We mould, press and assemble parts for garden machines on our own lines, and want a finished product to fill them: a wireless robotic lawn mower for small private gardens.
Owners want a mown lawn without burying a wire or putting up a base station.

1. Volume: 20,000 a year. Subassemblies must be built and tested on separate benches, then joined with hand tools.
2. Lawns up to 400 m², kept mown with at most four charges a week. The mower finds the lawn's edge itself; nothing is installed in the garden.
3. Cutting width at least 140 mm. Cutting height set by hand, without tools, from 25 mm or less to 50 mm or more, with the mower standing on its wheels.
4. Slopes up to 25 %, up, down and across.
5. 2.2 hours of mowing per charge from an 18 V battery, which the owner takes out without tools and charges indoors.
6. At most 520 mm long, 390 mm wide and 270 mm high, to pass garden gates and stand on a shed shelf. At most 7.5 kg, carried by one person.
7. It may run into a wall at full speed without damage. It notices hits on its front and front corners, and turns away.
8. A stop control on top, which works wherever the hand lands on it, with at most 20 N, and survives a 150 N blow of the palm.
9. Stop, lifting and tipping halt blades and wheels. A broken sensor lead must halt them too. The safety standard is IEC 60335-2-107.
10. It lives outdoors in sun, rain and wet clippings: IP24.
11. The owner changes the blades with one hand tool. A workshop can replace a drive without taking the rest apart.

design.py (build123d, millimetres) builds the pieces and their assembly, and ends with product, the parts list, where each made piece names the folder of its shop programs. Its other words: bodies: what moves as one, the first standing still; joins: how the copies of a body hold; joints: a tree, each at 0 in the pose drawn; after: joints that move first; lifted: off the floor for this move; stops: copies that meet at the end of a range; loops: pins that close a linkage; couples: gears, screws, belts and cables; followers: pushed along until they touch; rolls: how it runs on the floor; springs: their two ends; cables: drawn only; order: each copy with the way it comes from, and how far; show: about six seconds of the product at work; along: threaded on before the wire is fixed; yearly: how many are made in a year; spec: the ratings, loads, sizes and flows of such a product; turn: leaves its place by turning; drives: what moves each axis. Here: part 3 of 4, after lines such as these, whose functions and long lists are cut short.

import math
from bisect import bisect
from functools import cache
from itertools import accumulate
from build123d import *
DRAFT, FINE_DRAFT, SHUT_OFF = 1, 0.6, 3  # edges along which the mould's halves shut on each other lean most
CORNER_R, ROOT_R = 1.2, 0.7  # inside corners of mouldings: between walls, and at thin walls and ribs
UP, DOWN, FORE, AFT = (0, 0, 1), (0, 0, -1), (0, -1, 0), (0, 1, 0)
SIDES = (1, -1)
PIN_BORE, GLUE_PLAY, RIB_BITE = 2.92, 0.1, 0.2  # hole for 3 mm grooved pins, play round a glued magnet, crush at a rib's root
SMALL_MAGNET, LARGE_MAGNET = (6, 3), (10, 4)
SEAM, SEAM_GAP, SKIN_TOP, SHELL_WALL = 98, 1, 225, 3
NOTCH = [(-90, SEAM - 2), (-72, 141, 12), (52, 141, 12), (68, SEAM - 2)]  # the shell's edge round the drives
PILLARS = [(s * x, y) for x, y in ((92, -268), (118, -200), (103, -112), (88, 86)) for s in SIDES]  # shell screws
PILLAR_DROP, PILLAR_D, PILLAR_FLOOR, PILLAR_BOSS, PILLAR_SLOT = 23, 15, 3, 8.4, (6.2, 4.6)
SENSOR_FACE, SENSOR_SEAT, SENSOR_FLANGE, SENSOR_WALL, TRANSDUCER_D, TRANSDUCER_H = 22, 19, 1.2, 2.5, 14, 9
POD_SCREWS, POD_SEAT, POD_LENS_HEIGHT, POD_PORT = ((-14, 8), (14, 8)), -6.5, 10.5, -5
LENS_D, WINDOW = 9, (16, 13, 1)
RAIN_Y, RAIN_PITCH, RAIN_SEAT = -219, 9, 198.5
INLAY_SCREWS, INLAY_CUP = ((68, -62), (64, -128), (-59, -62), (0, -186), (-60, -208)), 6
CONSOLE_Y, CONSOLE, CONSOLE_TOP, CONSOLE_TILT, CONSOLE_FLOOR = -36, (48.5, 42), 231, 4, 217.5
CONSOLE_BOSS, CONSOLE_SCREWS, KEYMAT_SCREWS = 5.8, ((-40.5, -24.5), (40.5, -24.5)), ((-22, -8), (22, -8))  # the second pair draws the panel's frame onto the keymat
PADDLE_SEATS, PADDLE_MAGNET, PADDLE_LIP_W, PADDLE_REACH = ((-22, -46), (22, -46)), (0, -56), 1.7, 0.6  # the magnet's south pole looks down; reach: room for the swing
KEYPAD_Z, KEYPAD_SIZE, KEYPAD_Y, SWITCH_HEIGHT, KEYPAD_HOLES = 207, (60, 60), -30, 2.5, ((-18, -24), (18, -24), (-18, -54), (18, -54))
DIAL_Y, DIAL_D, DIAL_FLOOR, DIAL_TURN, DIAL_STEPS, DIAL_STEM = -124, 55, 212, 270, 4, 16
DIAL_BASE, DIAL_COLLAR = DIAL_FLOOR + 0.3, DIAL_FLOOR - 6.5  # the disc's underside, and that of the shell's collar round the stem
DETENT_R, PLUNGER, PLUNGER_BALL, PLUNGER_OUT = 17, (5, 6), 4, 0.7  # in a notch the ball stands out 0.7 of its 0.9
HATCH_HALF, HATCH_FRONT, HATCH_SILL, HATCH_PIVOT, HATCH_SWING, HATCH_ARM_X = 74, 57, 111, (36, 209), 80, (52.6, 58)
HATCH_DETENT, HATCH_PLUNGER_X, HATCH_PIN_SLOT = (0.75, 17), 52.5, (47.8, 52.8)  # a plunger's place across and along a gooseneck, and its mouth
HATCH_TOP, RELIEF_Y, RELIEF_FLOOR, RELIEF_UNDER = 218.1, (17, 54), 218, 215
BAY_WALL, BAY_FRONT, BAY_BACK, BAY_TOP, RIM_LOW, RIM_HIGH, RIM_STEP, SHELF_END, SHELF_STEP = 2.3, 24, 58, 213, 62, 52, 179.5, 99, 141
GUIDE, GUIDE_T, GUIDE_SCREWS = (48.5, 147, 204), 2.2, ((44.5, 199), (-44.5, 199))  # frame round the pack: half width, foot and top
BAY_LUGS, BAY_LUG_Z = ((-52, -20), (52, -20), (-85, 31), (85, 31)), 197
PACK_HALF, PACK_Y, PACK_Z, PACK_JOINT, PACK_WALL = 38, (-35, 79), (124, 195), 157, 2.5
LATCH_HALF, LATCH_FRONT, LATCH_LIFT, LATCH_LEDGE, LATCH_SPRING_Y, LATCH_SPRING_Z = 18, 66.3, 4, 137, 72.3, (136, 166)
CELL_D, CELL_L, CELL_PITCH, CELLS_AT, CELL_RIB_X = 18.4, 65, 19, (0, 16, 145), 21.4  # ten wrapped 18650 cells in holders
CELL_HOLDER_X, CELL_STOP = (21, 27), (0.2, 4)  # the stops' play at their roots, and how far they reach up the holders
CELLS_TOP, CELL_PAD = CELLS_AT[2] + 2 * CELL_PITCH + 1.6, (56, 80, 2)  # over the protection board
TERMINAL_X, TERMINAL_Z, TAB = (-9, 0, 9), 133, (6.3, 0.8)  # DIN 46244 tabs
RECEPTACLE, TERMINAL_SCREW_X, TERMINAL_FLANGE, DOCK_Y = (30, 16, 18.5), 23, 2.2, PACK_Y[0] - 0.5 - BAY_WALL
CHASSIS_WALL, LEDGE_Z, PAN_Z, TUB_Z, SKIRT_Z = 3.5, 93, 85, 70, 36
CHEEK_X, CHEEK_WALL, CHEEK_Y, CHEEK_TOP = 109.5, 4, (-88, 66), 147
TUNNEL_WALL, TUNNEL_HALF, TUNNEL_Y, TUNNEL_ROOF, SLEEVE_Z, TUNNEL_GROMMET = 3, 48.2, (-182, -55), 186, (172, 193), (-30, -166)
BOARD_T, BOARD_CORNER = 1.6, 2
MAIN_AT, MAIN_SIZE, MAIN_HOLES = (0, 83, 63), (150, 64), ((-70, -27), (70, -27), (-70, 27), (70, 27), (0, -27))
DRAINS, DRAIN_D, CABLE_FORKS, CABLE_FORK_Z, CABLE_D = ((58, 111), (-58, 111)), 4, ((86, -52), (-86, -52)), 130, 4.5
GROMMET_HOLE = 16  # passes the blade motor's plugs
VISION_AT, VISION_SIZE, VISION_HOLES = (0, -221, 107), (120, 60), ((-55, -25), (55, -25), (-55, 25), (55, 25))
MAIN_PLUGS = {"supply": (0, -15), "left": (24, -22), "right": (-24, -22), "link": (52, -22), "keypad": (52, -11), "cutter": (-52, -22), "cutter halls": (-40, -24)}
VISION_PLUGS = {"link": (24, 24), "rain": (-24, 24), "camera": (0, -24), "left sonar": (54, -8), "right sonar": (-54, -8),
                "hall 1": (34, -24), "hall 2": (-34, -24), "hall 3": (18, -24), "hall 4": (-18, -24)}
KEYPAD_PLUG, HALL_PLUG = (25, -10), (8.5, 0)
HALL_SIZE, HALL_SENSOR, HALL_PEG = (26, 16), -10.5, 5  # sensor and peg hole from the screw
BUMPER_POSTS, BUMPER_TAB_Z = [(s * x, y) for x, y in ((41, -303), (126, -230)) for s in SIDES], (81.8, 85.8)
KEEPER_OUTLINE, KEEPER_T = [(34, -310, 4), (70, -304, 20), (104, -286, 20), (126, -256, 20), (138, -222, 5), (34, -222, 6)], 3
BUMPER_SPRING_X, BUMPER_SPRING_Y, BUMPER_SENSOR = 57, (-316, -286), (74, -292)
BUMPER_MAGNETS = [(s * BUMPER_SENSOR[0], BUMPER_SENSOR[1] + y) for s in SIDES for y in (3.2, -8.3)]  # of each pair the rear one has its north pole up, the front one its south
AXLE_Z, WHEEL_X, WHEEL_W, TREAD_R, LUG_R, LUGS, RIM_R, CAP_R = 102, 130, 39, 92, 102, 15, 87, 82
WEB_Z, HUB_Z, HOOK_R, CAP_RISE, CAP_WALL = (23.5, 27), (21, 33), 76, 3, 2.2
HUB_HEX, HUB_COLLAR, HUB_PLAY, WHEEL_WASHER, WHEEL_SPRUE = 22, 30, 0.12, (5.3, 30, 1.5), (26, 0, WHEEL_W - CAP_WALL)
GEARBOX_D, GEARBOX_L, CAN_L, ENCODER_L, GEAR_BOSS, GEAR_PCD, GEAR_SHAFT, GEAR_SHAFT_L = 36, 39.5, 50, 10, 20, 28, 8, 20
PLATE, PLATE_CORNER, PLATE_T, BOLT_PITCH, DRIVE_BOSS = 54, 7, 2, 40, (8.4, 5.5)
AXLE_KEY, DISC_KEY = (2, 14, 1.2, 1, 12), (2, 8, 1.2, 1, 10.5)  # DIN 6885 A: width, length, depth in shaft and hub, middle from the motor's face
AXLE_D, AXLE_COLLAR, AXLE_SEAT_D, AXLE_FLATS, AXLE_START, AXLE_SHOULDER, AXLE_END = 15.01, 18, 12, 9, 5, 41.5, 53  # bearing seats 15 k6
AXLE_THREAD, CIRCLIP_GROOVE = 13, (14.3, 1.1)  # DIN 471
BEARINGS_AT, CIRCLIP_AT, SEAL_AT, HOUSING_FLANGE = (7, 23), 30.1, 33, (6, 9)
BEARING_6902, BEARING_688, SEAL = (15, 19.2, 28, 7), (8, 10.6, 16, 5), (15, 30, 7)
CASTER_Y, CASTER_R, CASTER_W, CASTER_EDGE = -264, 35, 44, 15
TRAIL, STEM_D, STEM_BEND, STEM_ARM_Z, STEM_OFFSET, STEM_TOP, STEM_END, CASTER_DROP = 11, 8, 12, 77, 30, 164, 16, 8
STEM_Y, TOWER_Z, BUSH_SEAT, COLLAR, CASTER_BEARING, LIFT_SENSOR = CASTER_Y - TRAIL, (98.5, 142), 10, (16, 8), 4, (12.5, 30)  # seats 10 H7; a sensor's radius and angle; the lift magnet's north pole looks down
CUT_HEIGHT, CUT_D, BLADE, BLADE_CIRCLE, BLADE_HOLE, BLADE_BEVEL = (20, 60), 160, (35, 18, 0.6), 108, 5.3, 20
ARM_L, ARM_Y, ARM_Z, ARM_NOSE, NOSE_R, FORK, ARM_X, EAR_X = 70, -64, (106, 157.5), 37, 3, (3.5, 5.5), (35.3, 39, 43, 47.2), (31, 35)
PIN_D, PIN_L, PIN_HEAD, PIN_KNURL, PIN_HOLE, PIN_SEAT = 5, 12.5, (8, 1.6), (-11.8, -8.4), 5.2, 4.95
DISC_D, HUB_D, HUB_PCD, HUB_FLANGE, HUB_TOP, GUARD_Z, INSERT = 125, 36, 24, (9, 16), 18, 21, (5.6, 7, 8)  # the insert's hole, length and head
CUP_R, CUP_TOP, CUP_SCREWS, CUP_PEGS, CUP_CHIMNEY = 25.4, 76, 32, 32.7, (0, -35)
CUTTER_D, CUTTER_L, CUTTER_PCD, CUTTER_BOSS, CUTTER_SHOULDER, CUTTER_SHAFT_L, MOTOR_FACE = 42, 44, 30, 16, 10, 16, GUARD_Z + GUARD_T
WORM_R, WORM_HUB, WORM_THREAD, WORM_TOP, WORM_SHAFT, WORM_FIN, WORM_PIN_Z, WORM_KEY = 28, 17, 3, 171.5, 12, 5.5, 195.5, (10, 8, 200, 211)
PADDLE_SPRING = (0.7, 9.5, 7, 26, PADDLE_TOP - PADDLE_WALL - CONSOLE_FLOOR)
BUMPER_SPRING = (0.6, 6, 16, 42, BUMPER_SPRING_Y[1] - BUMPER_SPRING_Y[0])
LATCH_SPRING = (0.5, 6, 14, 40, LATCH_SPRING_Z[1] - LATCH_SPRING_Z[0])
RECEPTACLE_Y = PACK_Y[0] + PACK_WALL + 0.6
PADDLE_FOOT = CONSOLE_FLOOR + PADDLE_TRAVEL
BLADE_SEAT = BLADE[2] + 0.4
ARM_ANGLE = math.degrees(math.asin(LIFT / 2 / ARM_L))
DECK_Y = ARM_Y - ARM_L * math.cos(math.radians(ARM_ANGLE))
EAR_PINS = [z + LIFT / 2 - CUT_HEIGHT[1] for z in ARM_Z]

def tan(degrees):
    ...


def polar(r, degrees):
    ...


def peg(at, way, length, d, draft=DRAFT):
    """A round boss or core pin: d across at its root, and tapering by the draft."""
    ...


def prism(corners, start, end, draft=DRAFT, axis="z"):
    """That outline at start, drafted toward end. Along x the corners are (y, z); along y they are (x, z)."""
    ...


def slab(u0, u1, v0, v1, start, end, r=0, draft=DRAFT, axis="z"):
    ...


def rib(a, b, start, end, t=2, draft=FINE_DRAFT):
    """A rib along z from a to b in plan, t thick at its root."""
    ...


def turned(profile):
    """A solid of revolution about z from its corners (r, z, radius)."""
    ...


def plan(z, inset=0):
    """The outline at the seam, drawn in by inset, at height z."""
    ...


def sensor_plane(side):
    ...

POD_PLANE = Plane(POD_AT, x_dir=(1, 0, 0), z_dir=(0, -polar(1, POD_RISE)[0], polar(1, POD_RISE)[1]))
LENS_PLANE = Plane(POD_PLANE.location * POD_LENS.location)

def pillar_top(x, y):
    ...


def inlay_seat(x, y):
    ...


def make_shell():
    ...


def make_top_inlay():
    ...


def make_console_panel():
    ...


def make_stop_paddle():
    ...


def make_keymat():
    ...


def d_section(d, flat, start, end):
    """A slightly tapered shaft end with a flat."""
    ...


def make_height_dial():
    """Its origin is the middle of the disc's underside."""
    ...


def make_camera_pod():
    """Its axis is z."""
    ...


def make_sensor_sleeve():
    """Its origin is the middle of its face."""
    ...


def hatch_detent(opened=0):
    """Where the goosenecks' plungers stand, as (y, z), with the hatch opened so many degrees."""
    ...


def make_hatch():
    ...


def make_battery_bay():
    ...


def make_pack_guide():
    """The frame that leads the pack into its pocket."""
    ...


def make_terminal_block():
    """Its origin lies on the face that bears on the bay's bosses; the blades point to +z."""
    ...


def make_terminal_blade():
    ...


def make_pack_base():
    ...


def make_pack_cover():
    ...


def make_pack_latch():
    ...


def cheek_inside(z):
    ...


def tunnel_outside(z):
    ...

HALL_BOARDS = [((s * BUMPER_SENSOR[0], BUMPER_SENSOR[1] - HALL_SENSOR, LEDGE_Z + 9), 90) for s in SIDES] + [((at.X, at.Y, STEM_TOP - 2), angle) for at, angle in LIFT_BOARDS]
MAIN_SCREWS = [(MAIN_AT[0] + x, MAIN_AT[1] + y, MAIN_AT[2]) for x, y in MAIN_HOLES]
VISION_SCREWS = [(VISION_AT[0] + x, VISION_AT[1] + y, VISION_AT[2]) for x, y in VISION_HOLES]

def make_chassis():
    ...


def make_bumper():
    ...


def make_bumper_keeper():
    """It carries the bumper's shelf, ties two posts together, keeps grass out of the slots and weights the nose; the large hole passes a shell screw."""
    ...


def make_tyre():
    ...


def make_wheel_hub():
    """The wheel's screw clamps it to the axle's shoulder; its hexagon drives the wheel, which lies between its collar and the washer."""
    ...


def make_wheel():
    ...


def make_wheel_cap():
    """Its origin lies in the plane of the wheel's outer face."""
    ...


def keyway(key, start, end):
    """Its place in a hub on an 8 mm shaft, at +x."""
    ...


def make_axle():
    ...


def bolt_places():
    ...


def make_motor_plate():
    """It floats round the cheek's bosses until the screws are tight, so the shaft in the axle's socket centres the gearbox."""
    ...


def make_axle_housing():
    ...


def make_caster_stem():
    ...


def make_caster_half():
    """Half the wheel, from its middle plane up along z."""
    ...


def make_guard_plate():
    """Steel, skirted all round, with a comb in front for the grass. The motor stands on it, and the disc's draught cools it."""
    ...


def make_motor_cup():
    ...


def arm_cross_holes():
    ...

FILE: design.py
def make_lift_arm():
    """Its pivot lies on the x axis, and it reaches to -y."""
    deck, inner, outer, pivot = ARM_X
    with BuildPart() as arm:
        for way in SIDES:  # each half is drafted from the middle plane
            add([rib((s * (inner + outer) / 2, 0), (s * (inner + outer) / 2, -ARM_L), 0, way * 5.5, outer - inner) for s in SIDES])
            add([slab(-outer + 1, outer - 1, -27, -8, 0, way * 1.4), *(rib((-outer + 1, y), (outer - 1, y), 0, way * 5, 2.4) for y in (-8, -27))])
            add([rib((s * 38, -8.5), (0, -26.5), 0, way * 5, 2) for s in SIDES])
            add([peg((s * a, y, 0), (s, 0, 0), b - a, 12.4, 0) & slab(s * a, s * b, y - 8, y + 8, 0, way * 7, 0, FINE_DRAFT) for s in SIDES for a, b, y in ((inner, pivot, 0), (deck, outer, -ARM_L))])
        for way in SIDES:  # a ball-ended prong on each flank of the worm, deep enough for the mower's weight on the deck
            x, z = -way * FORK[0], way * FORK[1]
            add(prism([(-8, 0), (-8.2, way * 4.8), (-27, way * 12), (-ARM_NOSE, z + way * 1.5), (-ARM_NOSE, z - way * 1.2), (-29.4, z - way * 1.2), (-29.5, 0)], x - 3, x + 3, 0, "x")
                & slab(x - 1.7, x + 1.7, -50, 0, 0, 3 * z, 0, FINE_DRAFT))
            with Locations((x, -ARM_NOSE, z)):
                Sphere(NOSE_R)
        add(arm_cross_holes(), mode=Mode.SUBTRACT)
    return arm.part


def make_pivot_pin():
    """Its origin lies under the head; the shank points to -z. It turns in the outer piece, and its knurled tip is pressed into the inner one."""
    with BuildPart() as pin:
        add(turned(PIN_PROFILE))
    return pin.part


PIN_PROFILE = [(0, -PIN_L), (PIN_D / 2 - 0.5, -PIN_L), (PIN_D / 2, -PIN_L + 0.6), (PIN_D / 2, 0), (PIN_HEAD[0] / 2, 0), (PIN_HEAD[0] / 2, PIN_HEAD[1] - 0.4), (PIN_HEAD[0] / 2 - 0.4, PIN_HEAD[1]), (0, PIN_HEAD[1])]


def worm_height(angle):
    """The middle of the worm's thread, at that angle clockwise from the arm's prongs."""
    return ARM_Z[1] + ARM_NOSE * math.sin(math.radians(ARM_ANGLE * (1 - 2 * angle / DIAL_TURN)))


def worm_band(inner, outer, low, high):
    """A band round the thread, and the ramp that leads from its end back up to its start."""
    end = DIAL_TURN + 18
    thread = [(a, worm_height(a)) for a in range(-18, end + 1, 18)]
    ramp = [(end + k * 18, worm_height(end) + (worm_height(-18) - worm_height(end)) * k / 3) for k in range(4)]
    return [Solid.make_loft([Wire.make_polygon([(*polar(r, 90 - a), z + h) for r, h in ((inner, low), (outer, low), (outer, high), (inner, high))]) for a, z in part]) for part in (thread, ramp)]


def worm_thread():
    """Its upper flank runs into the hub with a radius; the lower one is cut with the hub's foot."""
    half, r = WORM_THREAD / 2, WORM_THREAD * 0.8
    with BuildSketch(Plane.XZ) as section:
        Polygon((WORM_HUB - 1, -2 * half), (WORM_R, -2 * half), (WORM_R, half), (WORM_HUB - 0.2, half), (WORM_HUB - 0.2, half + r + 0.5), (WORM_HUB - 1, half + r + 0.5), align=None)
        fillet(section.vertices().sort_by_distance((WORM_HUB, half))[0], r)
    thread = Solid.make_loft([section.sketch.wire().moved(Pos(0, 0, worm_height(a)) * Rot(0, 0, 90 - a)) for a in range(-18, DIAL_TURN + 19, 18)])
    return thread.cut(peg((0, 0, WORM_TOP), UP, 10, 2 * WORM_R))


def worm_cross_hole():
    return peg((-8, 0, WORM_PIN_Z), (1, 0, 0), 60, PIN_BORE, 0)


def make_height_worm():
    """The arm's prongs stand at +y; the worm turns counter-clockwise to lower the deck."""
    d, flat, start, end = WORM_KEY
    foot, half = ARM_Z[1] - 16, WORM_THREAD / 2
    with BuildPart() as worm:
        add(turned([(WORM_HUB - 2.4, foot), (WORM_HUB + 0.4, foot), (WORM_HUB, WORM_TOP), (WORM_SHAFT / 2 + 0.1, WORM_TOP, ROOT_R), (WORM_SHAFT / 2 - 0.15, start), (0, start), (0, start - 1), (2.7, start - 1), (3.1, WORM_TOP - 3),
                    (WORM_HUB - 2.8, WORM_TOP - 3, CORNER_R)]))
        add(d_section(d, flat, start, end))
        chamfer(worm.faces().sort_by(Axis.Z)[-1].edges(), 0.6)
        add(peg((0, 0, start - 1), UP, end - start - 1.5, 3.6), mode=Mode.SUBTRACT)
        add(worm_thread())
        add(worm_band(WORM_HUB - 5, WORM_R + 3, -40, -half), mode=Mode.SUBTRACT)
        add(slab(-WORM_FIN / 2, WORM_FIN / 2, -10, -5, WORM_TOP, SLEEVE_Z[0] + 4.6, 0, FINE_DRAFT))  # fin that meets the sleeve's stop
        add(worm_cross_hole(), mode=Mode.SUBTRACT)
    return worm.part


HUB_PROFILE = [(5.6, HUB_FLANGE[0] - 3), (6, HUB_FLANGE[0] - 2.6), (6, HUB_FLANGE[0]), (HUB_D / 2 - 0.4, HUB_FLANGE[0]), (HUB_D / 2, HUB_FLANGE[0] + 0.4), (HUB_D / 2, HUB_FLANGE[1] - 0.4), (HUB_D / 2 - 0.4, HUB_FLANGE[1]),
               (9, HUB_FLANGE[1]), (9, HUB_TOP - 0.4), (8.6, HUB_TOP)]


def make_disc_hub():
    with BuildPart() as hub:
        with BuildSketch(Plane.XZ):
            Polygon((4, HUB_PROFILE[0][1]), *HUB_PROFILE, (4.3, HUB_TOP), (4, HUB_TOP - 0.3), align=None)
        revolve(axis=Axis.Z)
        with PolarLocations(HUB_PCD / 2, 3, 60):
            Hole(2)
        add(keyway(DISC_KEY, HUB_PROFILE[0][1], HUB_TOP), mode=Mode.SUBTRACT)
    return hub.part


def make_blade_disc():
    top, rim = HUB_FLANGE[0], DISC_D / 2
    with BuildPart() as disc:
        add(turned([(6.05, top), (22, top, 6), (36, 5, 20), (rim - 2.5, 5), (rim - 2.3, 8), (rim - 0.2, 8), (rim, 2), (35.6, 2, 23), (21.6, top - 3, 3), (6.05, top - 3)]))
        with PolarLocations(BLADE_CIRCLE / 2, 3):
            add([peg((0, 0, 2), DOWN, 2 - BLADE_SEAT, 13, 20), peg((0, 0, 5), UP, BLADE_SEAT + INSERT[1] - 5, 11.2)])
            add(peg((0, 0, BLADE_SEAT), UP, INSERT[1], INSERT[0], 0), mode=Mode.SUBTRACT)
        with PolarLocations(0, 3):
            add(rib((30, 0), (BLADE_CIRCLE / 2 - 4.5, 0), 4.5, 8))
        with PolarLocations(HUB_PCD / 2, 3, 60):
            Hole(2.25)
    return disc.part


BLADE_TIP = math.sqrt((CUT_D / 2) ** 2 - (BLADE[1] / 2) ** 2) - BLADE_CIRCLE / 2
BLADE_OUTLINE = [(BLADE_TIP, -BLADE[1] / 2), (BLADE_TIP, BLADE[1] / 2), (BLADE_TIP - BLADE[0] + 5, BLADE[1] / 2), (BLADE_TIP - BLADE[0], BLADE[1] / 2 - 5), (BLADE_TIP - BLADE[0], 5 - BLADE[1] / 2), (BLADE_TIP - BLADE[0] + 5, -BLADE[1] / 2)]


def make_blade():
    """Its origin is the middle of its pivot hole."""
    half, t = BLADE[1] / 2, BLADE[2]
    with BuildPart() as blade:
        with BuildSketch():
            Polygon(*BLADE_OUTLINE, align=None)
            Circle(BLADE_HOLE / 2, mode=Mode.SUBTRACT)
        extrude(amount=t)
        add([prism([(s * half, 0), (s * half, t), (s * (half - t / tan(BLADE_BEVEL)), t)], -20, 40, 0, "x") for s in SIDES], mode=Mode.SUBTRACT)  # both edges are ground
    return blade.part



def bare_board(size, holes):
    with BuildPart() as board:
        with BuildSketch():
            RectangleRounded(*size, BOARD_CORNER)
            for x, y, d in holes:
                with Locations((x, y)):
                    Circle(d / 2, mode=Mode.SUBTRACT)
        extrude(amount=BOARD_T)
    return board.part


BOARD_HOLES = {"main": [(x, y, 3.2) for x, y in MAIN_HOLES], "vision": [(x, y, 3.2) for x, y in VISION_HOLES],
               "keypad": [(x, y - KEYPAD_Y, 3.2) for x, y in KEYPAD_HOLES], "hall": [(0, 0, 3.2), (-HALL_PEG, 0, 2.1)]}


def make_main_board():
    x, y = MAIN_PLUGS["supply"]
    return bare_board(MAIN_SIZE, BOARD_HOLES["main"] + [(x + s * 8, y - 2.3, 3) for s in SIDES])  # and two holes for the pegs of the pack's Mega-Fit socket


def make_vision_board():
    return bare_board(VISION_SIZE, BOARD_HOLES["vision"])


def make_keypad_board():
    return bare_board(KEYPAD_SIZE, BOARD_HOLES["keypad"])


def make_hall_board():
    return bare_board(HALL_SIZE, BOARD_HOLES["hall"])


def ring(bore, outside, height):
    with BuildPart() as part:
        with BuildSketch():
            Circle(outside / 2)
            Circle(bore / 2, mode=Mode.SUBTRACT)
        extrude(amount=height)
    return part.part


def coil(wire, outer, coils, free, fitted):
    return ring(outer - 2 * wire, outer, fitted)


def make_paddle_spring():
    return coil(*PADDLE_SPRING)


def make_bumper_spring():
    return coil(*BUMPER_SPRING)


def make_latch_spring():
    return coil(*LATCH_SPRING)


# ---------------------------------------------------------------- bought parts

def revolved(*profile):
    with BuildPart() as part:
        add(turned(profile))
    return part.part


def cross_head(shank, head, height):
    with BuildPart() as screw:
        add(turned([*shank, (head / 2, 0), (head / 2, height, 0.5 * height), (0, height)]))
        with PolarLocations(0, 2, 0, 180):
            add(prism([(-0.27 * head, height + 0.1), (-0.1 * head, 0.35 * height), (0.1 * head, 0.35 * height), (0.27 * head, height + 0.1)], -0.06 * head, 0.06 * head, 0, "y"), mode=Mode.SUBTRACT)
    return screw.part


@cache
def make_tapping_screw(d, length):
    return cross_head([(0, -length), (0.1 * d, -length), (d / 2, 0.8 * d - length), (d / 2, 0)], 1.9 * d, 0.83 * d)


@cache
def make_pan_screw(d, length):
    return cross_head([(0, -length), (0.38 * d, -length), (d / 2, 0.12 * d - length), (d / 2, 0)], *{3: (5.6, 2.4), 4: (8, 3.1), 5: (9.5, 3.7)}[d])


def hex_socket(profile, top, across, depth):
    with BuildPart() as screw:
        add(turned(profile))
        with BuildSketch(Plane.XY.offset(top)):
            RegularPolygon(across / 2, 6, major_radius=False)
        extrude(amount=-depth, mode=Mode.SUBTRACT)
    return screw.part


def make_set_screw(length):
    return hex_socket([(0, -length), (1.55, -length), (2, 0.5 - length), (2, 0), (0, 0)], 0, 2, 1.6)


def make_blade_screw():
    return hex_socket([(0, -BLADE_SEAT - 6), (1.6, -BLADE_SEAT - 6), (2, -BLADE_SEAT - 5.6), (2, -BLADE_SEAT), (2.5, -BLADE_SEAT), (2.5, 0), (4.5, 0), (4.5, 1.2), (3.4, 2.4), (0, 2.4)], 2.4, 2.5, 1.8)


def make_nut(d, across, height):
    with BuildPart() as nut:
        with BuildSketch():
            RegularPolygon(across / 2, 6, major_radius=False)
        extrude(amount=height)
        Hole(d / 2)
    return nut.part


def make_washer(bore, outside, thickness):
    return ring(bore, outside, thickness)


def make_dowel(length):
    return revolved((0, 0), (1.2, 0), (1.5, 0.3), (1.5, length - 0.3), (1.2, length), (0, length))


def key_shape(key):
    """A round-ended key where it sits, at +x on a motor's shaft."""
    width, length, depth, _, middle = key
    with BuildPart() as part:
        with BuildSketch(Plane.YZ.offset(GEAR_SHAFT / 2 - depth)):
            with Locations((0, middle)):
                SlotOverall(length, width, 90)
        extrude(amount=width)
    return part.part


def make_axle_key():
    return key_shape(AXLE_KEY)


def make_disc_key():
    return key_shape(DISC_KEY)


def make_circlip():
    """DIN 471, 15 x 1, as it sits in its groove."""
    with BuildPart() as clip:
        with BuildSketch():
            with Locations((0, 0.45)):
                Circle(8.9)
            with Locations((-3.35, -8.2), (3.35, -8.2)):
                Rectangle(3.4, 5)
            Circle(10.75, mode=Mode.INTERSECT)
            Circle(7.15, mode=Mode.SUBTRACT)
            Rectangle(3.3, 12, align=(Align.CENTER, Align.MAX), mode=Mode.SUBTRACT)
            with Locations((-3.35, -8.4), (3.35, -8.4)):
                Circle(0.85, mode=Mode.SUBTRACT)
        extrude(amount=1)
    return clip.part


def make_inner_ring(bore, land, outside, width):
    return revolved((bore / 2, 0, 0.3), (land / 2, 0), (land / 2, width), (bore / 2, width, 0.3))


def make_outer_ring(bore, land, outside, width):
    return revolved((land / 2 + 0.2, 0), (outside / 2, 0, 0.3), (outside / 2, width, 0.3), (land / 2 + 0.2, width))

def make_shaft_seal():
    """Its air side lies on z = 0."""
    r, outside, w = SEAL[0] / 2, SEAL[1] / 2, SEAL[2]
    return revolved((outside - 0.5, 0), (outside, 0.7), (outside, w - 0.7), (outside - 0.5, w), (outside - 2, w), (outside - 2, 2), (r + 2.1, 2), (r + 2.1, 4), (r + 2.8, 4.6), (r + 2.1, w - 0.4), (r + 1.6, w - 0.4),
                    (r, 5), (r + 1.4, 1.4), (r, 0.7), (r, 0.3), (r + 1.5, 0))


def make_o_ring(bore, cord):
    with BuildPart() as o_ring:
        Torus((bore + cord) / 2, cord / 2)
    return o_ring.part


def make_flanged_bush():
    """As it stands in a 10 H7 seat, with its running play."""
    bore, seat = STEM_D / 2 + 0.03, BUSH_SEAT / 2 + 0.02
    return revolved((bore, 1), (bore, -9), (seat - 0.45, -9), (seat, -8.2), (seat, 0), (7.5, 0), (7.5, 1))


def make_collar():
    with BuildPart() as collar:
        add(turned([(STEM_D / 2, 0), (COLLAR[0] / 2, 0, 0.4), (COLLAR[0] / 2, COLLAR[1], 0.4), (STEM_D / 2, COLLAR[1])]))
        add(peg((0, 0, COLLAR[1] / 2), (1, 0, 0), COLLAR[0], 4, 0), mode=Mode.SUBTRACT)
    return collar.part


def make_axle_cap():
    return revolved((7.6, 0), (8, 0), (8, 4.2, 2.5), (4, 6.3, 6), (0, 6.3), (0, 5.9), (3.9, 5.9, 5.6), (7.6, 3.95, 2.1), (7.6, 0.3), (3.85, 1.4), (3.85, 1.1))


def make_magnet(d, height):
    return revolved((0, 0), (d / 2, 0, 0.2), (d / 2, height, 0.2), (0, height))


def make_push_on_ring():
    """Its rim bears on z = 0; its teeth bite the dial's stem."""
    bite = DIAL_STEM / 2 - 0.25
    return revolved((14, 0), (14, 0.4), (10.2, 0.4), (bite + 0.3, 2.6), (bite, 2.3), (10, 0))


def make_cell_pad():
    with BuildPart() as pad:
        Box(*CELL_PAD, align=(Align.CENTER, Align.CENTER, Align.MIN))
    return pad.part


def make_bay_strip(length, thickness):
    with BuildPart() as seal:
        Box(length, 3, thickness, align=(Align.CENTER, Align.MIN, Align.MIN))
    return seal.part


def make_plunger():
    """Its mouth lies on z = 0."""
    r, length = PLUNGER[0] / 2, PLUNGER[1]
    return revolved((0, -length), (r, -length, 0.4), (r, 0), (PLUNGER_BALL / 2 - 0.1, 0), (PLUNGER_BALL / 2 - 0.1, -0.2), (PLUNGER_BALL / 2 + 0.05, -0.5), (PLUNGER_BALL / 2 + 0.05, 0.4 - length), (0, 0.4 - length))


def make_plunger_ball():
    with BuildPart() as ball:
        Sphere(PLUNGER_BALL / 2)
    return ball.part


def make_insert():
    """Its origin lies under the head."""
    r, length, head = INSERT[0] / 2 + 0.04, INSERT[1], INSERT[2] / 2
    return revolved((2, 1), (2, -length), (r - 0.1, -length), (r, 1 - length), (r, 0), (head, 0), (head, 1))


def make_grommet(hole, panel, bore):
    """It is pushed in from above; a blind one has a skin across its top."""
    r = hole / 2
    inside = [(bore / 2, -panel - 2), (bore / 2, 1.5)] if bore else [(r - 2, -panel - 2), (r - 2, 0.5), (0, 0.5), (0, 1.5)]
    return revolved(*inside, (r + 1.5, 1.5, 0.7), (r + 1.5, 0), (r, 0), (r, -panel), (r + 0.5, -panel), (r - 0.3, -panel - 2))


def make_solder_tag():
    with BuildPart() as tag:
        with BuildSketch():
            Circle(2.75)
            SlotCenterPoint((5.25, 0), (10.5, 0), 3)
            Circle(1.6, mode=Mode.SUBTRACT)
            with Locations((10.5, 0)):
                Circle(0.7, mode=Mode.SUBTRACT)
        extrude(amount=0.3)
    return tag.part


def make_seam_strip(start, end):
    """Sponge strip under the shell's edge between two values of y."""
    with BuildPart() as seal:
        extrude(Face(plan(SEAM, 0.4), [plan(SEAM, 2.4)]), 1.5, UP)
        add(slab(-200, 200, start, end, SEAM - 1, SEAM + 3, 0, 0), mode=Mode.INTERSECT)
    return seal.part


def make_gearmotor():
    """The gearbox's face lies on z = 0; the motor and its encoder run down."""
    r, can, end = GEARBOX_D / 2, -GEARBOX_L - CAN_L, -GEARBOX_L - CAN_L - ENCODER_L
    with BuildPart() as motor:
        add(turned([(GEAR_SHAFT / 2 + 0.1, 2.5), (GEAR_BOSS / 2, 2.5), (GEAR_BOSS / 2, 0), (r, 0, 0.4), (r, -GEARBOX_L, 0.4), (r - 0.8, -GEARBOX_L), (r - 0.8, -GEARBOX_L - 0.6), (r - 0.1, -GEARBOX_L - 0.6), (r - 0.1, can, 1),
                    (r - 3, can), (r - 3, end, 1), (0, end), (0, -7), (GEAR_SHAFT / 2 + 0.1, -7)]))
        # The slot lets the lead out; nothing stands out there, so the lead follows the motor through the cheek
        add([peg((*polar(GEAR_PCD / 2, a), 0), DOWN, 7, 3, 0) for a in range(45, 360, 90)] + [slab(12.5, r, -6.2, 6.2, end + 2.7, end + 6.3, 0, 0)], mode=Mode.SUBTRACT)
    return motor.part


def make_gearmotor_shaft():
    r = GEAR_SHAFT / 2
    with BuildPart() as shaft:
        add(turned([(0, -7), (r, -7), (r, GEAR_SHAFT_L - 0.4), (r - 0.4, GEAR_SHAFT_L), (0, GEAR_SHAFT_L)]))
        add(key_shape(AXLE_KEY), mode=Mode.SUBTRACT)
    return shaft.part


def make_blade_motor_shaft():
    """Stepped for the hub, keyed, and tapped M4 in its end."""
    r, shoulder, end = GEAR_SHAFT / 2, MOTOR_FACE - HUB_TOP, CUTTER_SHAFT_L
    with BuildPart() as shaft:
        add(turned([(0, -7), (CUTTER_SHOULDER / 2, -7), (CUTTER_SHOULDER / 2, shoulder), (r, shoulder), (r, end - 0.4), (r - 0.4, end), (2, end), (2, end - 11), (0, end - 11)]))
        add(key_shape(DISC_KEY), mode=Mode.SUBTRACT)
    return shaft.part


def make_blade_motor():
    """Its face lies on z = 0, and it runs down."""
    r, bore, boss = CUTTER_D / 2, CUTTER_SHOULDER / 2 + 0.1, CUTTER_BOSS / 2
    with BuildPart() as motor:
        add(turned([(bore, 2), (boss, 2), (boss, 0), (r, 0, 0.5), (r, -8), (r - 0.4, -8), (r - 0.4, 8 - CUTTER_L), (r, 8 - CUTTER_L), (r, -CUTTER_L, 2), (0, -CUTTER_L), (0, -7), (bore, -7)]))
        add([peg((*polar(CUTTER_PCD / 2, a), 0), DOWN, 6, 3, 0) for a in range(0, 360, 90)], mode=Mode.SUBTRACT)
    return motor.part


def make_cell_block():
    """Five pairs of cells in two holders, under their protection board; its origin lies under its middle."""
    half = 2.5 * CELL_PITCH
    with BuildPart() as block:
        add([peg((-CELL_L / 2, k * CELL_PITCH, z * CELL_PITCH), (1, 0, 0), CELL_L, CELL_D, 0) for k in range(-2, 3) for z in (0.5, 1.5)])
        add([slab(-half, half, 0, 2 * CELL_PITCH, s * CELL_HOLDER_X[0], s * CELL_HOLDER_X[1], 3, 0, "x") for s in SIDES])
        add(slab(-28, 28, 5 - half, half - 5, 2 * CELL_PITCH, CELLS_TOP - CELLS_AT[2], 2, 0))
    return block.part


def make_receptacle():
    """Its origin lies under the middle of its mouth."""
    w, d, h = RECEPTACLE
    z = TERMINAL_Z - PACK_Z[0] - PACK_WALL
    with BuildPart() as receptacle:
        Box(w, d, h, align=(Align.CENTER, Align.MIN, Align.MIN))
        add([slab(x - TAB[1] / 2, x + TAB[1] / 2, z - 4, z + 4, 0, 12, 0, 0, "y") for x in TERMINAL_X], mode=Mode.SUBTRACT)
    return receptacle.part


def make_camera():
    """Its origin is the front of its lens."""
    with BuildPart() as camera:
        add(turned([(0, -0.1), (2, -0.1), (3, 0), (LENS_D / 2, 0), (LENS_D / 2, -6), (0, -6)]))
        add([slab(-4.5, 4.5, -4.5, 4.5, -2.6, -7, 0.5, 0), slab(-6, 6, -5.5, 5.5, -7, -8, 1, 0)])
    return camera.part


def make_window():
    with BuildPart() as window:
        with BuildSketch():
            RectangleRounded(*WINDOW[:2], 2)
        extrude(amount=WINDOW[2])
    return window.part


def make_transducer():
    """Its origin is the middle of its face."""
    with BuildPart() as transducer:
        add(turned([(0, 0), (TRANSDUCER_D / 2, 0, 0.4), (TRANSDUCER_D / 2, -TRANSDUCER_H), (0, -TRANSDUCER_H)]))
        add([peg((s * 2.5, 0, -TRANSDUCER_H), DOWN, 4, 0.8, 0) for s in SIDES])
    return transducer.part


# ---------------------------------------------------------------- where the pieces go

def facing(at, way, x_dir=None):
    return Plane(at, x_dir=x_dir, z_dir=way).location


def drive(side, z=0):
    """On a wheel's axis, z outward from the cheek."""
    return facing((side * (CHEEK_X + z), 0, AXLE_Z), (side, 0, 0), AFT)


def deck(x=0, y=0, z=0):
    return Pos(x, DECK_Y + y, CUT_HEIGHT[1] + z)


def caster_axle(x, side=1):
    return facing((x, CASTER_Y, CASTER_R), (side, 0, 0), AFT)


WHEEL_AT = WHEEL_X - CHEEK_X
FLIP, RADIAL = Rot(180, 0, 0), Rot(0, 90, 0)
BLADE_ANGLES = (0, 120, 240)
COLLARS_Z = (TOWER_Z[0] - 1 - COLLAR[1], TOWER_Z[1] + 1 + CASTER_DROP)
CASTER_BOSS = CASTER_BEARING + BEARING_688[3]
SPACERS = (2 * CASTER_BEARING, 1)
CASTER_SHOULDER = CASTER_BOSS + SPACERS[1]
COLLARS = [*(facing((0, STEM_Y, z), UP, AFT) for z in COLLARS_Z), caster_axle(-CASTER_SHOULDER, -1)]
BUMPER_SPRING_Z = (BUMPER_TAB_Z[1] + LEDGE_Z) / 2
ARM_PINS = [facing((s * (tunnel_outside(z) + 0.2), ARM_Y, z), (s, 0, 0), UP) for z in ARM_Z for s in SIDES] + [facing((s * (ARM_X[2] + 0.2), DECK_Y, CUT_HEIGHT[1] + z), (s, 0, 0), DOWN) for z in EAR_PINS for s in SIDES]
HATCH_PLUNGERS = [facing((s * HATCH_PLUNGER_X, *hatch_detent()), (-s, 0, 0)) for s in SIDES]
HATCH_BALL_OUT = HATCH_PLUNGER_X - RIM_HIGH - 0.3 + (hatch_detent()[0] - BAY_FRONT - BAY_WALL) * tan(0.5)
DOCK = facing((0, DOCK_Y - 6, TERMINAL_Z), AFT, (1, 0, 0))

if __name__ == "__main__":
    tyre, wheel, cap, axle, housing, plate = make_tyre(), make_wheel(), make_wheel_cap(), make_axle(), make_axle_housing(), make_motor_plate()
    arm, pin, blade, sleeve, caster_half, terminal, hall = make_lift_arm(), make_pivot_pin(), make_blade(), make_sensor_sleeve(), make_caster_half(), make_terminal_blade(), make_hall_board()
    paddle_spring, bumper_spring, gearmotor, shaft, magnet = make_paddle_spring(), make_bumper_spring(), make_gearmotor(), make_gearmotor_shaft(), make_magnet(*LARGE_MAGNET)
    keeper, wheel_hub = make_bumper_keeper(), make_wheel_hub()
    small_screw, medium_screw = make_tapping_screw(2.9, 8), make_tapping_screw(3.5, 13)
    assembly = Compound(children=[
        Pos() * make_chassis(),  # Chassis-1
        Pos() * make_shell(),  # Shell-1
        *[facing((x, y, pillar_top(x, y) - PILLAR_FLOOR), DOWN) * make_tapping_screw(4.2, 16) for x, y in PILLARS],  # Shell screw
        Pos() * make_seam_strip(-350, NOTCH[0][0] - 3),  # Front seam strip-1
        Pos() * make_seam_strip(NOTCH[-1][0] + 3, 150),  # Rear seam strip-1
        Pos() * make_top_inlay(),  # Top inlay-1
        *[facing((x, y, inlay_seat(x, y) - 2.2), DOWN) * small_screw for x, y in INLAY_SCREWS],  # Inlay screw
        Pos() * make_console_panel(),  # Console panel-1
        *[facing((*p, RELIEF_UNDER), DOWN) * make_tapping_screw(2.9, 9.5) for p in CONSOLE_SCREWS + KEYMAT_SCREWS],  # Panel screw
        Pos() * make_keymat(),  # Keymat-1
        Pos() * make_stop_paddle(),  # Stop paddle-1
        Pos(*PADDLE_MAGNET, PADDLE_FOOT) * make_magnet(*SMALL_MAGNET),  # Paddle magnet-1
        *[Pos(*p, CONSOLE_FLOOR) * paddle_spring for p in PADDLE_SEATS],  # Paddle spring
        Pos(0, KEYPAD_Y, KEYPAD_Z) * make_keypad_board(),  # Keypad board-1
        *[facing((*p, KEYPAD_Z), DOWN) * small_screw for p in KEYPAD_HOLES],  # Keypad screw
        POD_PLANE.location * make_camera_pod(),  # Camera pod-1
        *[POD_PLANE.location * Pos(*p, POD_SEAT) * FLIP * make_tapping_screw(2.9, 13) for p in POD_SCREWS],  # Pod screw
        LENS_PLANE.offset(-WINDOW[2]).location * make_window(),  # Camera window-1
        LENS_PLANE.offset(-WINDOW[2]).location * make_camera(),  # Camera-1
        *[sensor_plane(s).location * sleeve for s in SIDES],  # Sensor sleeve
        *[sensor_plane(s).location * make_transducer() for s in SIDES],  # Transducer
        *[Pos(s * RAIN_PITCH / 2, RAIN_Y, RAIN_SEAT) * make_pan_screw(3, 6) for s in SIDES],  # Rain pin
        *[facing((s * RAIN_PITCH / 2, RAIN_Y, RAIN_SEAT - 2.5), DOWN, AFT) * make_solder_tag() for s in SIDES],  # Rain tag
        *[facing((s * RAIN_PITCH / 2, RAIN_Y, RAIN_SEAT - 2.8), DOWN, AFT) * make_nut(3, 5.5, 2.4) for s in SIDES],  # Rain nut
        Pos() * make_battery_bay(),  # Battery bay-1
        Pos(0, BAY_FRONT + 0.2, BAY_TOP) * make_bay_strip(2 * HATCH_HALF + 2, 3),  # Bay strip-1
        Pos(0, RELIEF_Y[1] - 5, BAY_TOP + 0.22) * make_bay_strip(2 * RIM_HIGH - 2, 2.5),  # Roof strip-1
        *[facing((*p, BAY_LUG_Z), DOWN) * medium_screw for p in BAY_LUGS],  # Bay screw
        Pos() * make_pack_guide(),  # Pack guide-1
        *[facing((x, BAY_BACK + GUIDE_T, z), AFT) * small_screw for x, z in GUIDE_SCREWS],  # Guide screw
        DOCK * make_terminal_block(),  # Terminal block-1
        *[facing((x - TAB[1] / 2, DOCK_Y - 2, TERMINAL_Z), (1, 0, 0), AFT) * terminal for x in TERMINAL_X],  # Terminal blade
        *[DOCK * Pos(s * TERMINAL_SCREW_X, 0, -TERMINAL_FLANGE) * FLIP * small_screw for s in SIDES],  # Terminal screw
        Pos() * make_hatch(),  # Hatch-1
        *[facing((s * (HATCH_ARM_X[1] + 0.5), *HATCH_PIVOT), (-s, 0, 0)) * make_dowel(10) for s in SIDES],  # Hatch pin
        *[place * make_plunger() for place in HATCH_PLUNGERS],  # Hatch plunger
        *[place * Pos(0, 0, HATCH_BALL_OUT - PLUNGER_BALL / 2) * make_plunger_ball() for place in HATCH_PLUNGERS],  # Hatch ball
        Pos() * make_pack_base(),  # Pack base-1
        Pos() * make_pack_cover(),  # Pack cover-1
        Pos() * make_pack_latch(),  # Pack latch-1
        Pos(0, LATCH_SPRING_Y, LATCH_SPRING_Z[0]) * make_latch_spring(),  # Latch spring-1
        Pos(*CELLS_AT) * make_cell_block(),  # Cell block-1
        Pos(*CELLS_AT[:2], CELLS_TOP) * make_cell_pad(),  # Cell pad-1
        Pos(0, RECEPTACLE_Y, PACK_Z[0] + PACK_WALL) * make_receptacle(),  # Pack receptacle-1
        Pos(*MAIN_AT) * make_main_board(),  # Main board-1
        Pos(*VISION_AT) * make_vision_board(),  # Vision board-1
        *[Pos(*at) * Rot(0, 0, angle) * hall for at, angle in HALL_BOARDS],  # Hall board
        *[Pos(x, y, z + BOARD_T) * small_screw for x, y, z in (*MAIN_SCREWS, *VISION_SCREWS, *(at for at, _ in HALL_BOARDS))],  # Board screw
        Pos() * make_bumper(),  # Bumper-1
        *[Pos(*p, BUMPER_TAB_Z[1] + 6 - LARGE_MAGNET[1]) * magnet for p in BUMPER_MAGNETS],  # Bumper magnet
        *[facing((s * BUMPER_SPRING_X, BUMPER_SPRING_Y[0], BUMPER_SPRING_Z), AFT) * bumper_spring for s in SIDES],  # Bumper spring
        *[Pos(0, 0, BUMPER_TAB_Z[0] - 0.1 - z) * Rot(0, turn, 0) * keeper for z, turn in ((KEEPER_T, 0), (0, 180))],  # Bumper keeper
        *[facing((*p, BUMPER_TAB_Z[0] - 0.1 - KEEPER_T), DOWN) * medium_screw for p in BUMPER_POSTS],  # Bumper screw
        *[drive(s) * gearmotor for s in SIDES],  # Gearmotor
        *[drive(s) * shaft for s in SIDES],  # Gearmotor shaft
        *[drive(s, -1) * make_o_ring(GEARBOX_D, 1.5) for s in SIDES],  # Gearbox O-ring
        *[drive(s) * plate for s in SIDES],  # Motor plate
        *[drive(s, PLATE_T) * Pos(*polar(GEAR_PCD / 2, a)) * make_pan_screw(3, 8) for s in SIDES for a in range(45, 360, 90)],  # Gearbox screw
        *[drive(s) * axle for s in SIDES],  # Axle
        *[drive(s) * make_axle_key() for s in SIDES],  # Axle key
        *[drive(s, z) * make_inner_ring(*BEARING_6902) for s in SIDES for z in BEARINGS_AT],  # Axle bearing inner
        *[drive(s, z) * make_outer_ring(*BEARING_6902) for s in SIDES for z in BEARINGS_AT],  # Axle bearing outer
        *[drive(s) * housing for s in SIDES],  # Axle housing
        *[drive(s, CIRCLIP_AT) * make_circlip() for s in SIDES],  # Axle circlip
        *[drive(s, SEAL_AT + SEAL[2]) * FLIP * make_shaft_seal() for s in SIDES],  # Axle seal
        *[drive(s, HOUSING_FLANGE[1]) * Pos(*p) * make_tapping_screw(4.2, 16) for s in SIDES for p in bolt_places()],  # Housing bolt
        *[drive(s, WHEEL_AT) * wheel_hub for s in SIDES],  # Wheel hub
        *[drive(s, WHEEL_AT) * wheel for s in SIDES],  # Wheel
        *[drive(s, WHEEL_AT) * tyre for s in SIDES],  # Tyre
        *[drive(s, WHEEL_AT + HUB_Z[1]) * make_washer(*WHEEL_WASHER) for s in SIDES],  # Wheel washer
        *[drive(s, WHEEL_AT + HUB_Z[1] + WHEEL_WASHER[2]) * make_pan_screw(5, 12) for s in SIDES],  # Wheel screw
        *[drive(s, WHEEL_AT + WHEEL_W) * Rot(0, 0, 90 - s * 90) * cap for s in SIDES],  # Wheel cap
        *[facing((s * CHEEK_X, ARM_Y, ARM_Z[0]), (s, 0, 0)) * make_grommet(10, CHEEK_X - cheek_inside(ARM_Z[0]), 0) for s in SIDES],  # Cheek plug
        *[facing((0, STEM_Y, z), way) * make_flanged_bush() for z, way in zip(TOWER_Z, (DOWN, UP))],  # Caster bush
        Pos(0, STEM_Y, 0) * make_caster_stem(),  # Caster stem-1
        *[place * make_collar() for place in COLLARS],  # Caster collar
        *[place * Pos(STEM_D / 2 + 4, 0, COLLAR[1] / 2) * RADIAL * make_set_screw(4) for place in COLLARS],  # Collar screw
        Pos(0, STEM_Y, COLLARS_Z[1] + COLLAR[1]) * make_washer(STEM_D + 0.1, 12, 4),  # Lift magnet-1
        *[caster_axle(0, s) * caster_half for s in SIDES],  # Caster half
        *[caster_axle(s * CASTER_BEARING, s) * make_inner_ring(*BEARING_688) for s in SIDES],  # Caster bearing inner
        *[caster_axle(s * CASTER_BEARING, s) * make_outer_ring(*BEARING_688) for s in SIDES],  # Caster bearing outer
        caster_axle(CASTER_BEARING, -1) * make_washer(STEM_D + 0.1, 10, SPACERS[0]),  # Inner spacer-1
        *[caster_axle(s * CASTER_BOSS, s) * make_washer(STEM_D + 0.1, 10, SPACERS[1]) for s in SIDES],  # Outer spacer
        caster_axle(CASTER_SHOULDER) * make_washer(8.4, 16, 1.6),  # Caster washer-1
        caster_axle(CASTER_SHOULDER + 1.6) * make_axle_cap(),  # Axle cap-1
        Pos(0, DIAL_Y, DIAL_BASE) * make_height_dial(),  # Height dial-1
        facing((0, DIAL_Y + DETENT_R, DIAL_BASE), DOWN) * make_plunger(),  # Detent plunger-1
        Pos(0, DIAL_Y + DETENT_R, DIAL_BASE - PLUNGER_OUT + PLUNGER_BALL / 2) * make_plunger_ball(),  # Detent ball-1
        Pos(0, DIAL_Y, DIAL_FLOOR - 1.3) * make_o_ring(DIAL_STEM, 2),  # Dial O-ring-1
        facing((0, DIAL_Y, DIAL_COLLAR - 0.05), DOWN) * make_push_on_ring(),  # Dial ring-1
        Pos(0, DIAL_Y, 0) * make_height_worm(),  # Height worm-1
        Pos(0, DIAL_Y, SLEEVE_Z[1]) * make_washer(WORM_SHAFT + 0.1, 18, 1),  # Worm washer-1
        facing((-10, DIAL_Y, WORM_PIN_Z), (1, 0, 0)) * make_dowel(20),  # Worm pin-1
        *[Pos(0, ARM_Y, z) * Rot(-ARM_ANGLE, 0, 0) * arm for z in ARM_Z],  # Lift arm
        *[place * pin for place in ARM_PINS],  # Pivot pin
        deck() * make_motor_cup(),  # Motor cup-1
        *[place * make_grommet(GROMMET_HOLE, 3, CABLE_D) for place in (deck(*CUP_CHIMNEY, CUP_TOP - 22), Pos(*TUNNEL_GROMMET, TUNNEL_ROOF + TUNNEL_WALL))],  # Grommet
        deck() * make_guard_plate(),  # Guard plate-1
        *[deck(*polar(CUP_SCREWS, a), GUARD_Z) * FLIP * medium_screw for a in range(45, 360, 90)],  # Cup screw
        deck(z=MOTOR_FACE) * FLIP * make_blade_motor(),  # Blade motor-1
        deck(z=MOTOR_FACE) * FLIP * make_blade_motor_shaft(),  # Blade motor shaft-1
        deck(z=MOTOR_FACE) * FLIP * make_disc_key(),  # Disc key-1
        *[deck(*polar(CUTTER_PCD / 2, a), GUARD_Z) * FLIP * make_pan_screw(3, 6) for a in range(0, 360, 90)],  # Blade motor screw
        deck() * make_disc_hub(),  # Disc hub-1
        deck(z=HUB_PROFILE[0][1] - 1) * make_washer(4.3, 12, 1),  # Hub washer-1
        deck(z=HUB_PROFILE[0][1] - 1) * FLIP * make_pan_screw(4, 10),  # Hub screw-1
        deck() * make_blade_disc(),  # Blade disc-1
        *[deck(*polar(HUB_PCD / 2, a + 60), HUB_FLANGE[0] - 3) * FLIP * make_pan_screw(4, 10) for a in BLADE_ANGLES],  # Disc screw
        *[deck(*polar(BLADE_CIRCLE / 2, a), BLADE_SEAT + INSERT[1]) * make_insert() for a in BLADE_ANGLES],  # Blade insert
        *[deck(*polar(BLADE_CIRCLE / 2, a)) * Rot(0, 0, a) * blade for a in BLADE_ANGLES],  # Blade
        *[deck(*polar(BLADE_CIRCLE / 2, a)) * FLIP * make_blade_screw() for a in BLADE_ANGLES],  # Blade screw
    ])


# ---------------------------------------------------------------- the product

GREEN, DARK_GREEN, BLACK, RED = "#24682e plastic", "#36433a plastic", "#2e2e2e plastic", "#d9303c plastic"
GEARMOTOR = "planetary gear motor 36 mm, 18 V, 139:1, 30 rpm, 2 N m, 0.9 A, with keyed shaft, Hall encoder and a six-core lead 60 long with plug"
BLADE_MOTOR = "brushless motor 42 mm, 18 V, 50 W, 3000 rpm, with Hall sensors, sealed ball bearings and a keyed, tapped shaft"
CELLS = "lithium-ion cell block 5S2P, 18 V 4 Ah, ten 18650 cells with protection board, thermistor and receptacle"
DETENT = "press-fit ball plunger 5 x 6, stainless, stroke 1, 3 to 6.5 N"
AXLE_BEARING, WHEEL_BEARING = "sealed ball bearing 6902-2RS, 15 x 28 x 7", "sealed ball bearing S688-2RS, 8 x 16 x 5, stainless"
STAINLESS = "stainless steel"


def made(name, material, finish, **more):
    return {name: {"folder": name.lower().replace(" ", "_"), "material": material, "finish": finish, **more}}


def bought(name, what, finish=None, material=None, grams=None, **more):
    facts = {"finish": finish, "material": material, "grams": grams, **more}
    return {name: {"bought": what, **{key: value for key, value in facts.items() if value}}}


def thread(d, start, end, male=False):
    return {"male": male, "d": d, "pitch": {3: 0.5, 4: 0.7, 5: 0.8}[d], "from": list(start), "to": list(end)}


def copies(name, *numbers):
    return [f"{name}-{k}" for k in numbers]


def first(name, count):
    return copies(name, *range(1, count + 1))


def put(what, way=None, travel=None, **more):
    return {"put": [what] if isinstance(what, str) else what, **({"from": list(way), "travel": travel} if way else {}), **more}


def hinge(name, on, moves, at, axis, **more):
    return {"name": name, "type": "hinge", "on": on, "moves": moves, "at": list(at), "axis": list(axis), **more}


def slide(name, on, at, axis, travel, **more):
    return {"name": name, "type": "slide", "on": on, "moves": name, "at": list(at), "axis": list(axis), "range": [0, travel], **more}


def wheel_body(k):
    return [f"{name}-{k}" for name in ("Gearmotor shaft", "Axle key", "Axle", "Axle circlip", "Wheel hub", "Wheel", "Tyre", "Wheel washer", "Wheel screw", "Wheel cap")] + copies("Axle bearing inner", 2 * k - 1, 2 * k)


def bearing(name, k):
    return [f"{name} bearing inner-{k}", f"{name} bearing outer-{k}"]


def drive_steps(k, out):
    """One drive. The axle's bearings are pressed on a fixture that backs its collar; the finished housing then slides over the gearbox's key."""
    four = range(4 * k - 3, 4 * k + 1)
    return [{"group": f"motor {k}", "steps": [
        put([f"Gearmotor-{k}", f"Gearmotor shaft-{k}"]), put(f"Axle key-{k}", AFT, 15), put(f"Gearbox O-ring-{k}", out, 25), put(f"Motor plate-{k}", out, 25), put(copies("Gearbox screw", *four), out, 30)]},
        {"group": f"axle {k}", "steps": [
            put(f"Axle-{k}"), put(bearing("Axle", 2 * k - 1), out, 50), put(f"Axle housing-{k}", out, 60), put(bearing("Axle", 2 * k), out, 35), put(f"Axle circlip-{k}", out, 25), put(f"Axle seal-{k}", out, 25)]},
        put(f"@motor {k}", out, 160), put(f"@axle {k}", out, 70), put(copies("Housing bolt", *four), out, 70)]


def wheel_steps(k, out):
    return [{"group": f"wheel {k}", "steps": [put(f"Wheel-{k}"), put(f"Wheel hub-{k}", [-v for v in out], 40), put(f"Tyre-{k}", out, 45)]},
            put(f"@wheel {k}", out, 45), put(f"Wheel washer-{k}", out, 15), put(f"Wheel screw-{k}", out, 25), put(f"Wheel cap-{k}", out, 25)]


def lead(d, *corners, finish="black rubber"):
    """A cable on the chassis along straight runs, with bends of 3.3 diameters."""
    points = [Vector(c) for c in corners]
    ways = [(b - a).normalized() for a, b in zip(points, points[1:])]
    marks = [(points[0], ways[0])]
    for corner, a, b in zip(points[1:], ways, ways[1:]):
        run = 3.3 * d * tan(a.get_angle(b) / 2)
        marks += [(corner - a * run, a), (corner + b * run, b)]
    return {"d": d, "finish": finish, "through": [["chassis", rounded(p), rounded(way)] for p, way in [*marks, (points[-1], ways[-1])]]}


def rounded(point):
    return [round(v, 2) for v in point]


def plug(board, at, rise=0, shift=0):
    """A point over a socket."""
    return board[0] + at[0] + shift, board[1] + at[1], board[2] + BOARD_T + 1 + rise


def to_main(name, rise, shift=0):
    return plug(MAIN_AT, MAIN_PLUGS[name], rise, shift), plug(MAIN_AT, MAIN_PLUGS[name], 0, shift)


def to_vision(name, rise, shift=0):
    return plug(VISION_AT, VISION_PLUGS[name], rise, shift), plug(VISION_AT, VISION_PLUGS[name], 0, shift)


def hall_lead(k):
    at, angle = HALL_BOARDS[k - 1]
    socket, top = polar(HALL_PLUG[0], angle), max(at[2], VISION_AT[2]) + 14
    return lead(3.5, plug(at, socket), plug(at, socket, top - at[2]), *to_vision(f"hall {k}", top - VISION_AT[2]), finish="grey plastic")


def cutter_lead():
    """Out of the cup's chimney, in a loop 135 long that pays out the deck's drop, through the tunnel's roof and back along the tub."""
    (x, y), (fork, _), r = TUNNEL_GROMMET, CABLE_FORKS[1], 15
    cable = lead(CABLE_D, (x, y, TUNNEL_ROOF - 4), (x, y, 204), (-58, -136, 204), (fork, -70, CABLE_FORK_Z), (fork, 24, CABLE_FORK_Z), (-78, 44, 98), *to_main("cutter", 28))
    loop = [("deck", (0, 14, -21), FORE), ("deck", (0, 0, -6), UP), ("deck", (0, 0, 4), UP), ("deck", (r, 0, 4 + r), LEFT), ("deck", (2 * r + 3, 0, 4 + 2 * r), UP),
            ("chassis", (r, 0, 4 + 3 * r), RIGHT), ("chassis", (x + r, 0, 4 + 3 * r), RIGHT), ("chassis", (x, 0, 4 + 4 * r), UP)]
    chimney = deck(*CUP_CHIMNEY, CUP_TOP - 22).position
    cable["through"][:0] = [[body, rounded(chimney + Vector(at)), list(way)] for body, at, way in loop]
    return cable


LEFT, RIGHT = (1, 0, 0), (-1, 0, 0)
GEAR_PLUG_X = CHEEK_X - GEARBOX_L - CAN_L - ENCODER_L + 4.5
KEYPAD_END = plug((0, KEYPAD_Y, KEYPAD_Z), KEYPAD_PLUG, 1)
SENSOR_WAYS = [tuple(sensor_plane(s).z_dir) for s in SIDES]
POD_WAY, LENS_WAY = tuple(POD_PLANE.z_dir), tuple(LENS_PLANE.z_dir)

product = {
    "name": "Robotic mower",
    "yearly": 20000,
    "pieces": {
        **made("Chassis", "PP-GF30", BLACK), **made("Shell", "ASA", GREEN), **made("Top inlay", "ASA", DARK_GREEN), **made("Console panel", "ASA", DARK_GREEN),
        **made("Keymat", "silicone", "#dfe3df rubber"), **made("Stop paddle", "ASA", RED), **made("Camera pod", "ASA", DARK_GREEN), **made("Sensor sleeve", "rubber EPDM", "black rubber"),
        **made("Battery bay", "ASA", GREEN), **made("Pack guide", "ASA", GREEN), **made("Hatch", "ASA", GREEN), **made("Terminal block", "PA6-GF30 V0", BLACK), **made("Terminal blade", "brass C260", "tinned"),
        **made("Pack base", "PC-ABS V0", BLACK), **made("Pack cover", "PC-ABS V0", BLACK), **made("Pack latch", "acetal (POM)", RED), **made("Bumper", "ASA", DARK_GREEN),
        **made("Bumper keeper", "galvanised steel DX51D", "zinc steel"), **made("Motor plate", "galvanised steel DX51D", "zinc steel"), **made("Axle housing", "PA6-GF30", BLACK),
        **made("Axle", "stainless steel 303", STAINLESS, threads=[thread(5, (0, 0, AXLE_END), (0, 0, AXLE_END - AXLE_THREAD))]),

        **made("Wheel hub", "sintered steel", "zinc steel"), **made("Wheel", "PP-GF30", BLACK), **made("Tyre", "rubber EPDM", "#303030 rubber"), **made("Wheel cap", "ASA", DARK_GREEN),
        **made("Caster stem", "stainless steel 304", STAINLESS), **made("Caster half", "PA6-GF30", BLACK),
        **made("Height dial", "ASA", DARK_GREEN), **made("Height worm", "acetal (POM)", "white plastic"), **made("Lift arm", "PA6-GF30", BLACK), **made("Pivot pin", "stainless steel 304", STAINLESS),
        **made("Motor cup", "PP-GF30", BLACK), **made("Guard plate", "galvanised steel DX51D", "black paint"), **made("Disc hub", "aluminium 6061-T6", "aluminium"), **made("Blade disc", "PA6-GF30", BLACK),
        **made("Blade", "stainless steel 420", STAINLESS),
        **made("Main board", "FR4", "green"), **made("Vision board", "FR4", "green"), **made("Keypad board", "FR4", "green"), **made("Hall board", "FR4", "green"),
        **made("Paddle spring", "stainless steel 304", STAINLESS), **made("Bumper spring", "stainless steel 304", STAINLESS), **made("Latch spring", "stainless steel 304", STAINLESS),
        **bought("Gearmotor", GEARMOTOR, "grey zinc steel", "steel and zinc", 385, threads=[thread(3, (*polar(GEAR_PCD / 2, a), 0), (*polar(GEAR_PCD / 2, a), -7)) for a in range(45, 360, 90)]),
        **bought("Gearmotor shaft", GEARMOTOR, "steel", "steel C45", 11),
        **bought("Blade motor", BLADE_MOTOR, "blackened steel", "steel and copper", 300, threads=[thread(3, (*polar(CUTTER_PCD / 2, a), 0), (*polar(CUTTER_PCD / 2, a), -6)) for a in range(0, 360, 90)]),
        **bought("Blade motor shaft", BLADE_MOTOR, "steel", "steel C45", 11, threads=[thread(4, (0, 0, CUTTER_SHAFT_L), (0, 0, CUTTER_SHAFT_L - 11))]),
        **bought("Axle key", "parallel key DIN 6885 A 2 x 2 x 14", "steel", "steel C45", 0.43), **bought("Disc key", "parallel key DIN 6885 A 2 x 2 x 8", "steel", "steel C45", 0.24),
        **bought("Cell block", CELLS, "#3d6fb0 plastic", "lithium-ion cells", 480), **bought("Pack receptacle", CELLS, "black plastic", "PA66 and phosphor bronze", 12),
        **bought("Camera", "USB camera module 2 MP, 120 degrees, 5 V, with lead", "black plastic", "glass and plastic", 2), **bought("Camera window", "cover glass 16 x 13 x 1", "clear", "glass", 0.5),
        **bought("Transducer", "closed-face ultrasonic transducer 14 mm, 40 kHz", "black paint", "aluminium", 2.5),
        **bought("Axle bearing inner", AXLE_BEARING, "steel", "bearing steel 100Cr6", 6), **bought("Axle bearing outer", AXLE_BEARING, "steel", "bearing steel 100Cr6", 11),
        **bought("Caster bearing inner", WHEEL_BEARING, STAINLESS, "stainless steel 440C", 1.3), **bought("Caster bearing outer", WHEEL_BEARING, STAINLESS, "stainless steel 440C", 2.5),
        **bought("Axle seal", "rotary shaft seal 15 x 30 x 7, type AS, nbr", "black rubber", "rubber", 8.2),
        **bought("Axle circlip", "shaft circlip DIN 471 15 x 1, groove 14.3 x 1.1", "blackened spring steel", "spring steel", 0.72, flexible=True),
        **bought("Gearbox O-ring", "ORING 36x1.5"), **bought("Dial O-ring", "ORING 16x2"),
        **bought("Front seam strip", "self-adhesive EPDM sponge strip 2 x 1.5, 700 long", "black foam", "foam", 1), **bought("Rear seam strip", "self-adhesive EPDM sponge strip 2 x 1.5, 300 long", "black foam", "foam", 0.5),
        **bought("Bay strip", "self-adhesive EPDM sponge strip 3 x 3, 150 long", "black foam", "foam", 0.3), **bought("Roof strip", "self-adhesive EPDM sponge strip 3 x 2.5, 102 long", "black foam", "foam", 0.2),
        **bought("Cell pad", "self-adhesive EPDM sponge pad 56 x 80 x 2", "black foam", "foam", 1.3),
        **bought("Grommet", "slit push-in sealing grommet for a 16 mm hole and a 4.5 mm cable, 3 mm panel", "black rubber", "rubber", 1.6, flexible=True), **bought("Cheek plug", "push-in rubber grommet, blind, for a 10 mm hole, 4 mm panel", "black rubber", "rubber", 0.8, flexible=True),
        **bought("Caster bush", "flanged plain bush 8 x 10 x 10, flange 15, plastic", "dark grey plastic", "filled pa6 with solid lubricant", 0.55),
        **bought("Caster collar", "shaft collar DIN 705 A, 8 x 16 x 8, stainless", STAINLESS, "stainless steel 303", 9, threads=[thread(4, (COLLAR[0] / 2, 0, COLLAR[1] / 2), (STEM_D / 2, 0, COLLAR[1] / 2))]),
        **bought("Inner spacer", "bearing spacer 8.1 x 10 x 8, stainless", STAINLESS, "stainless steel 304", 1.7), **bought("Outer spacer", "bearing spacer 8.1 x 10 x 1, stainless", STAINLESS, "stainless steel 304", 0.2),
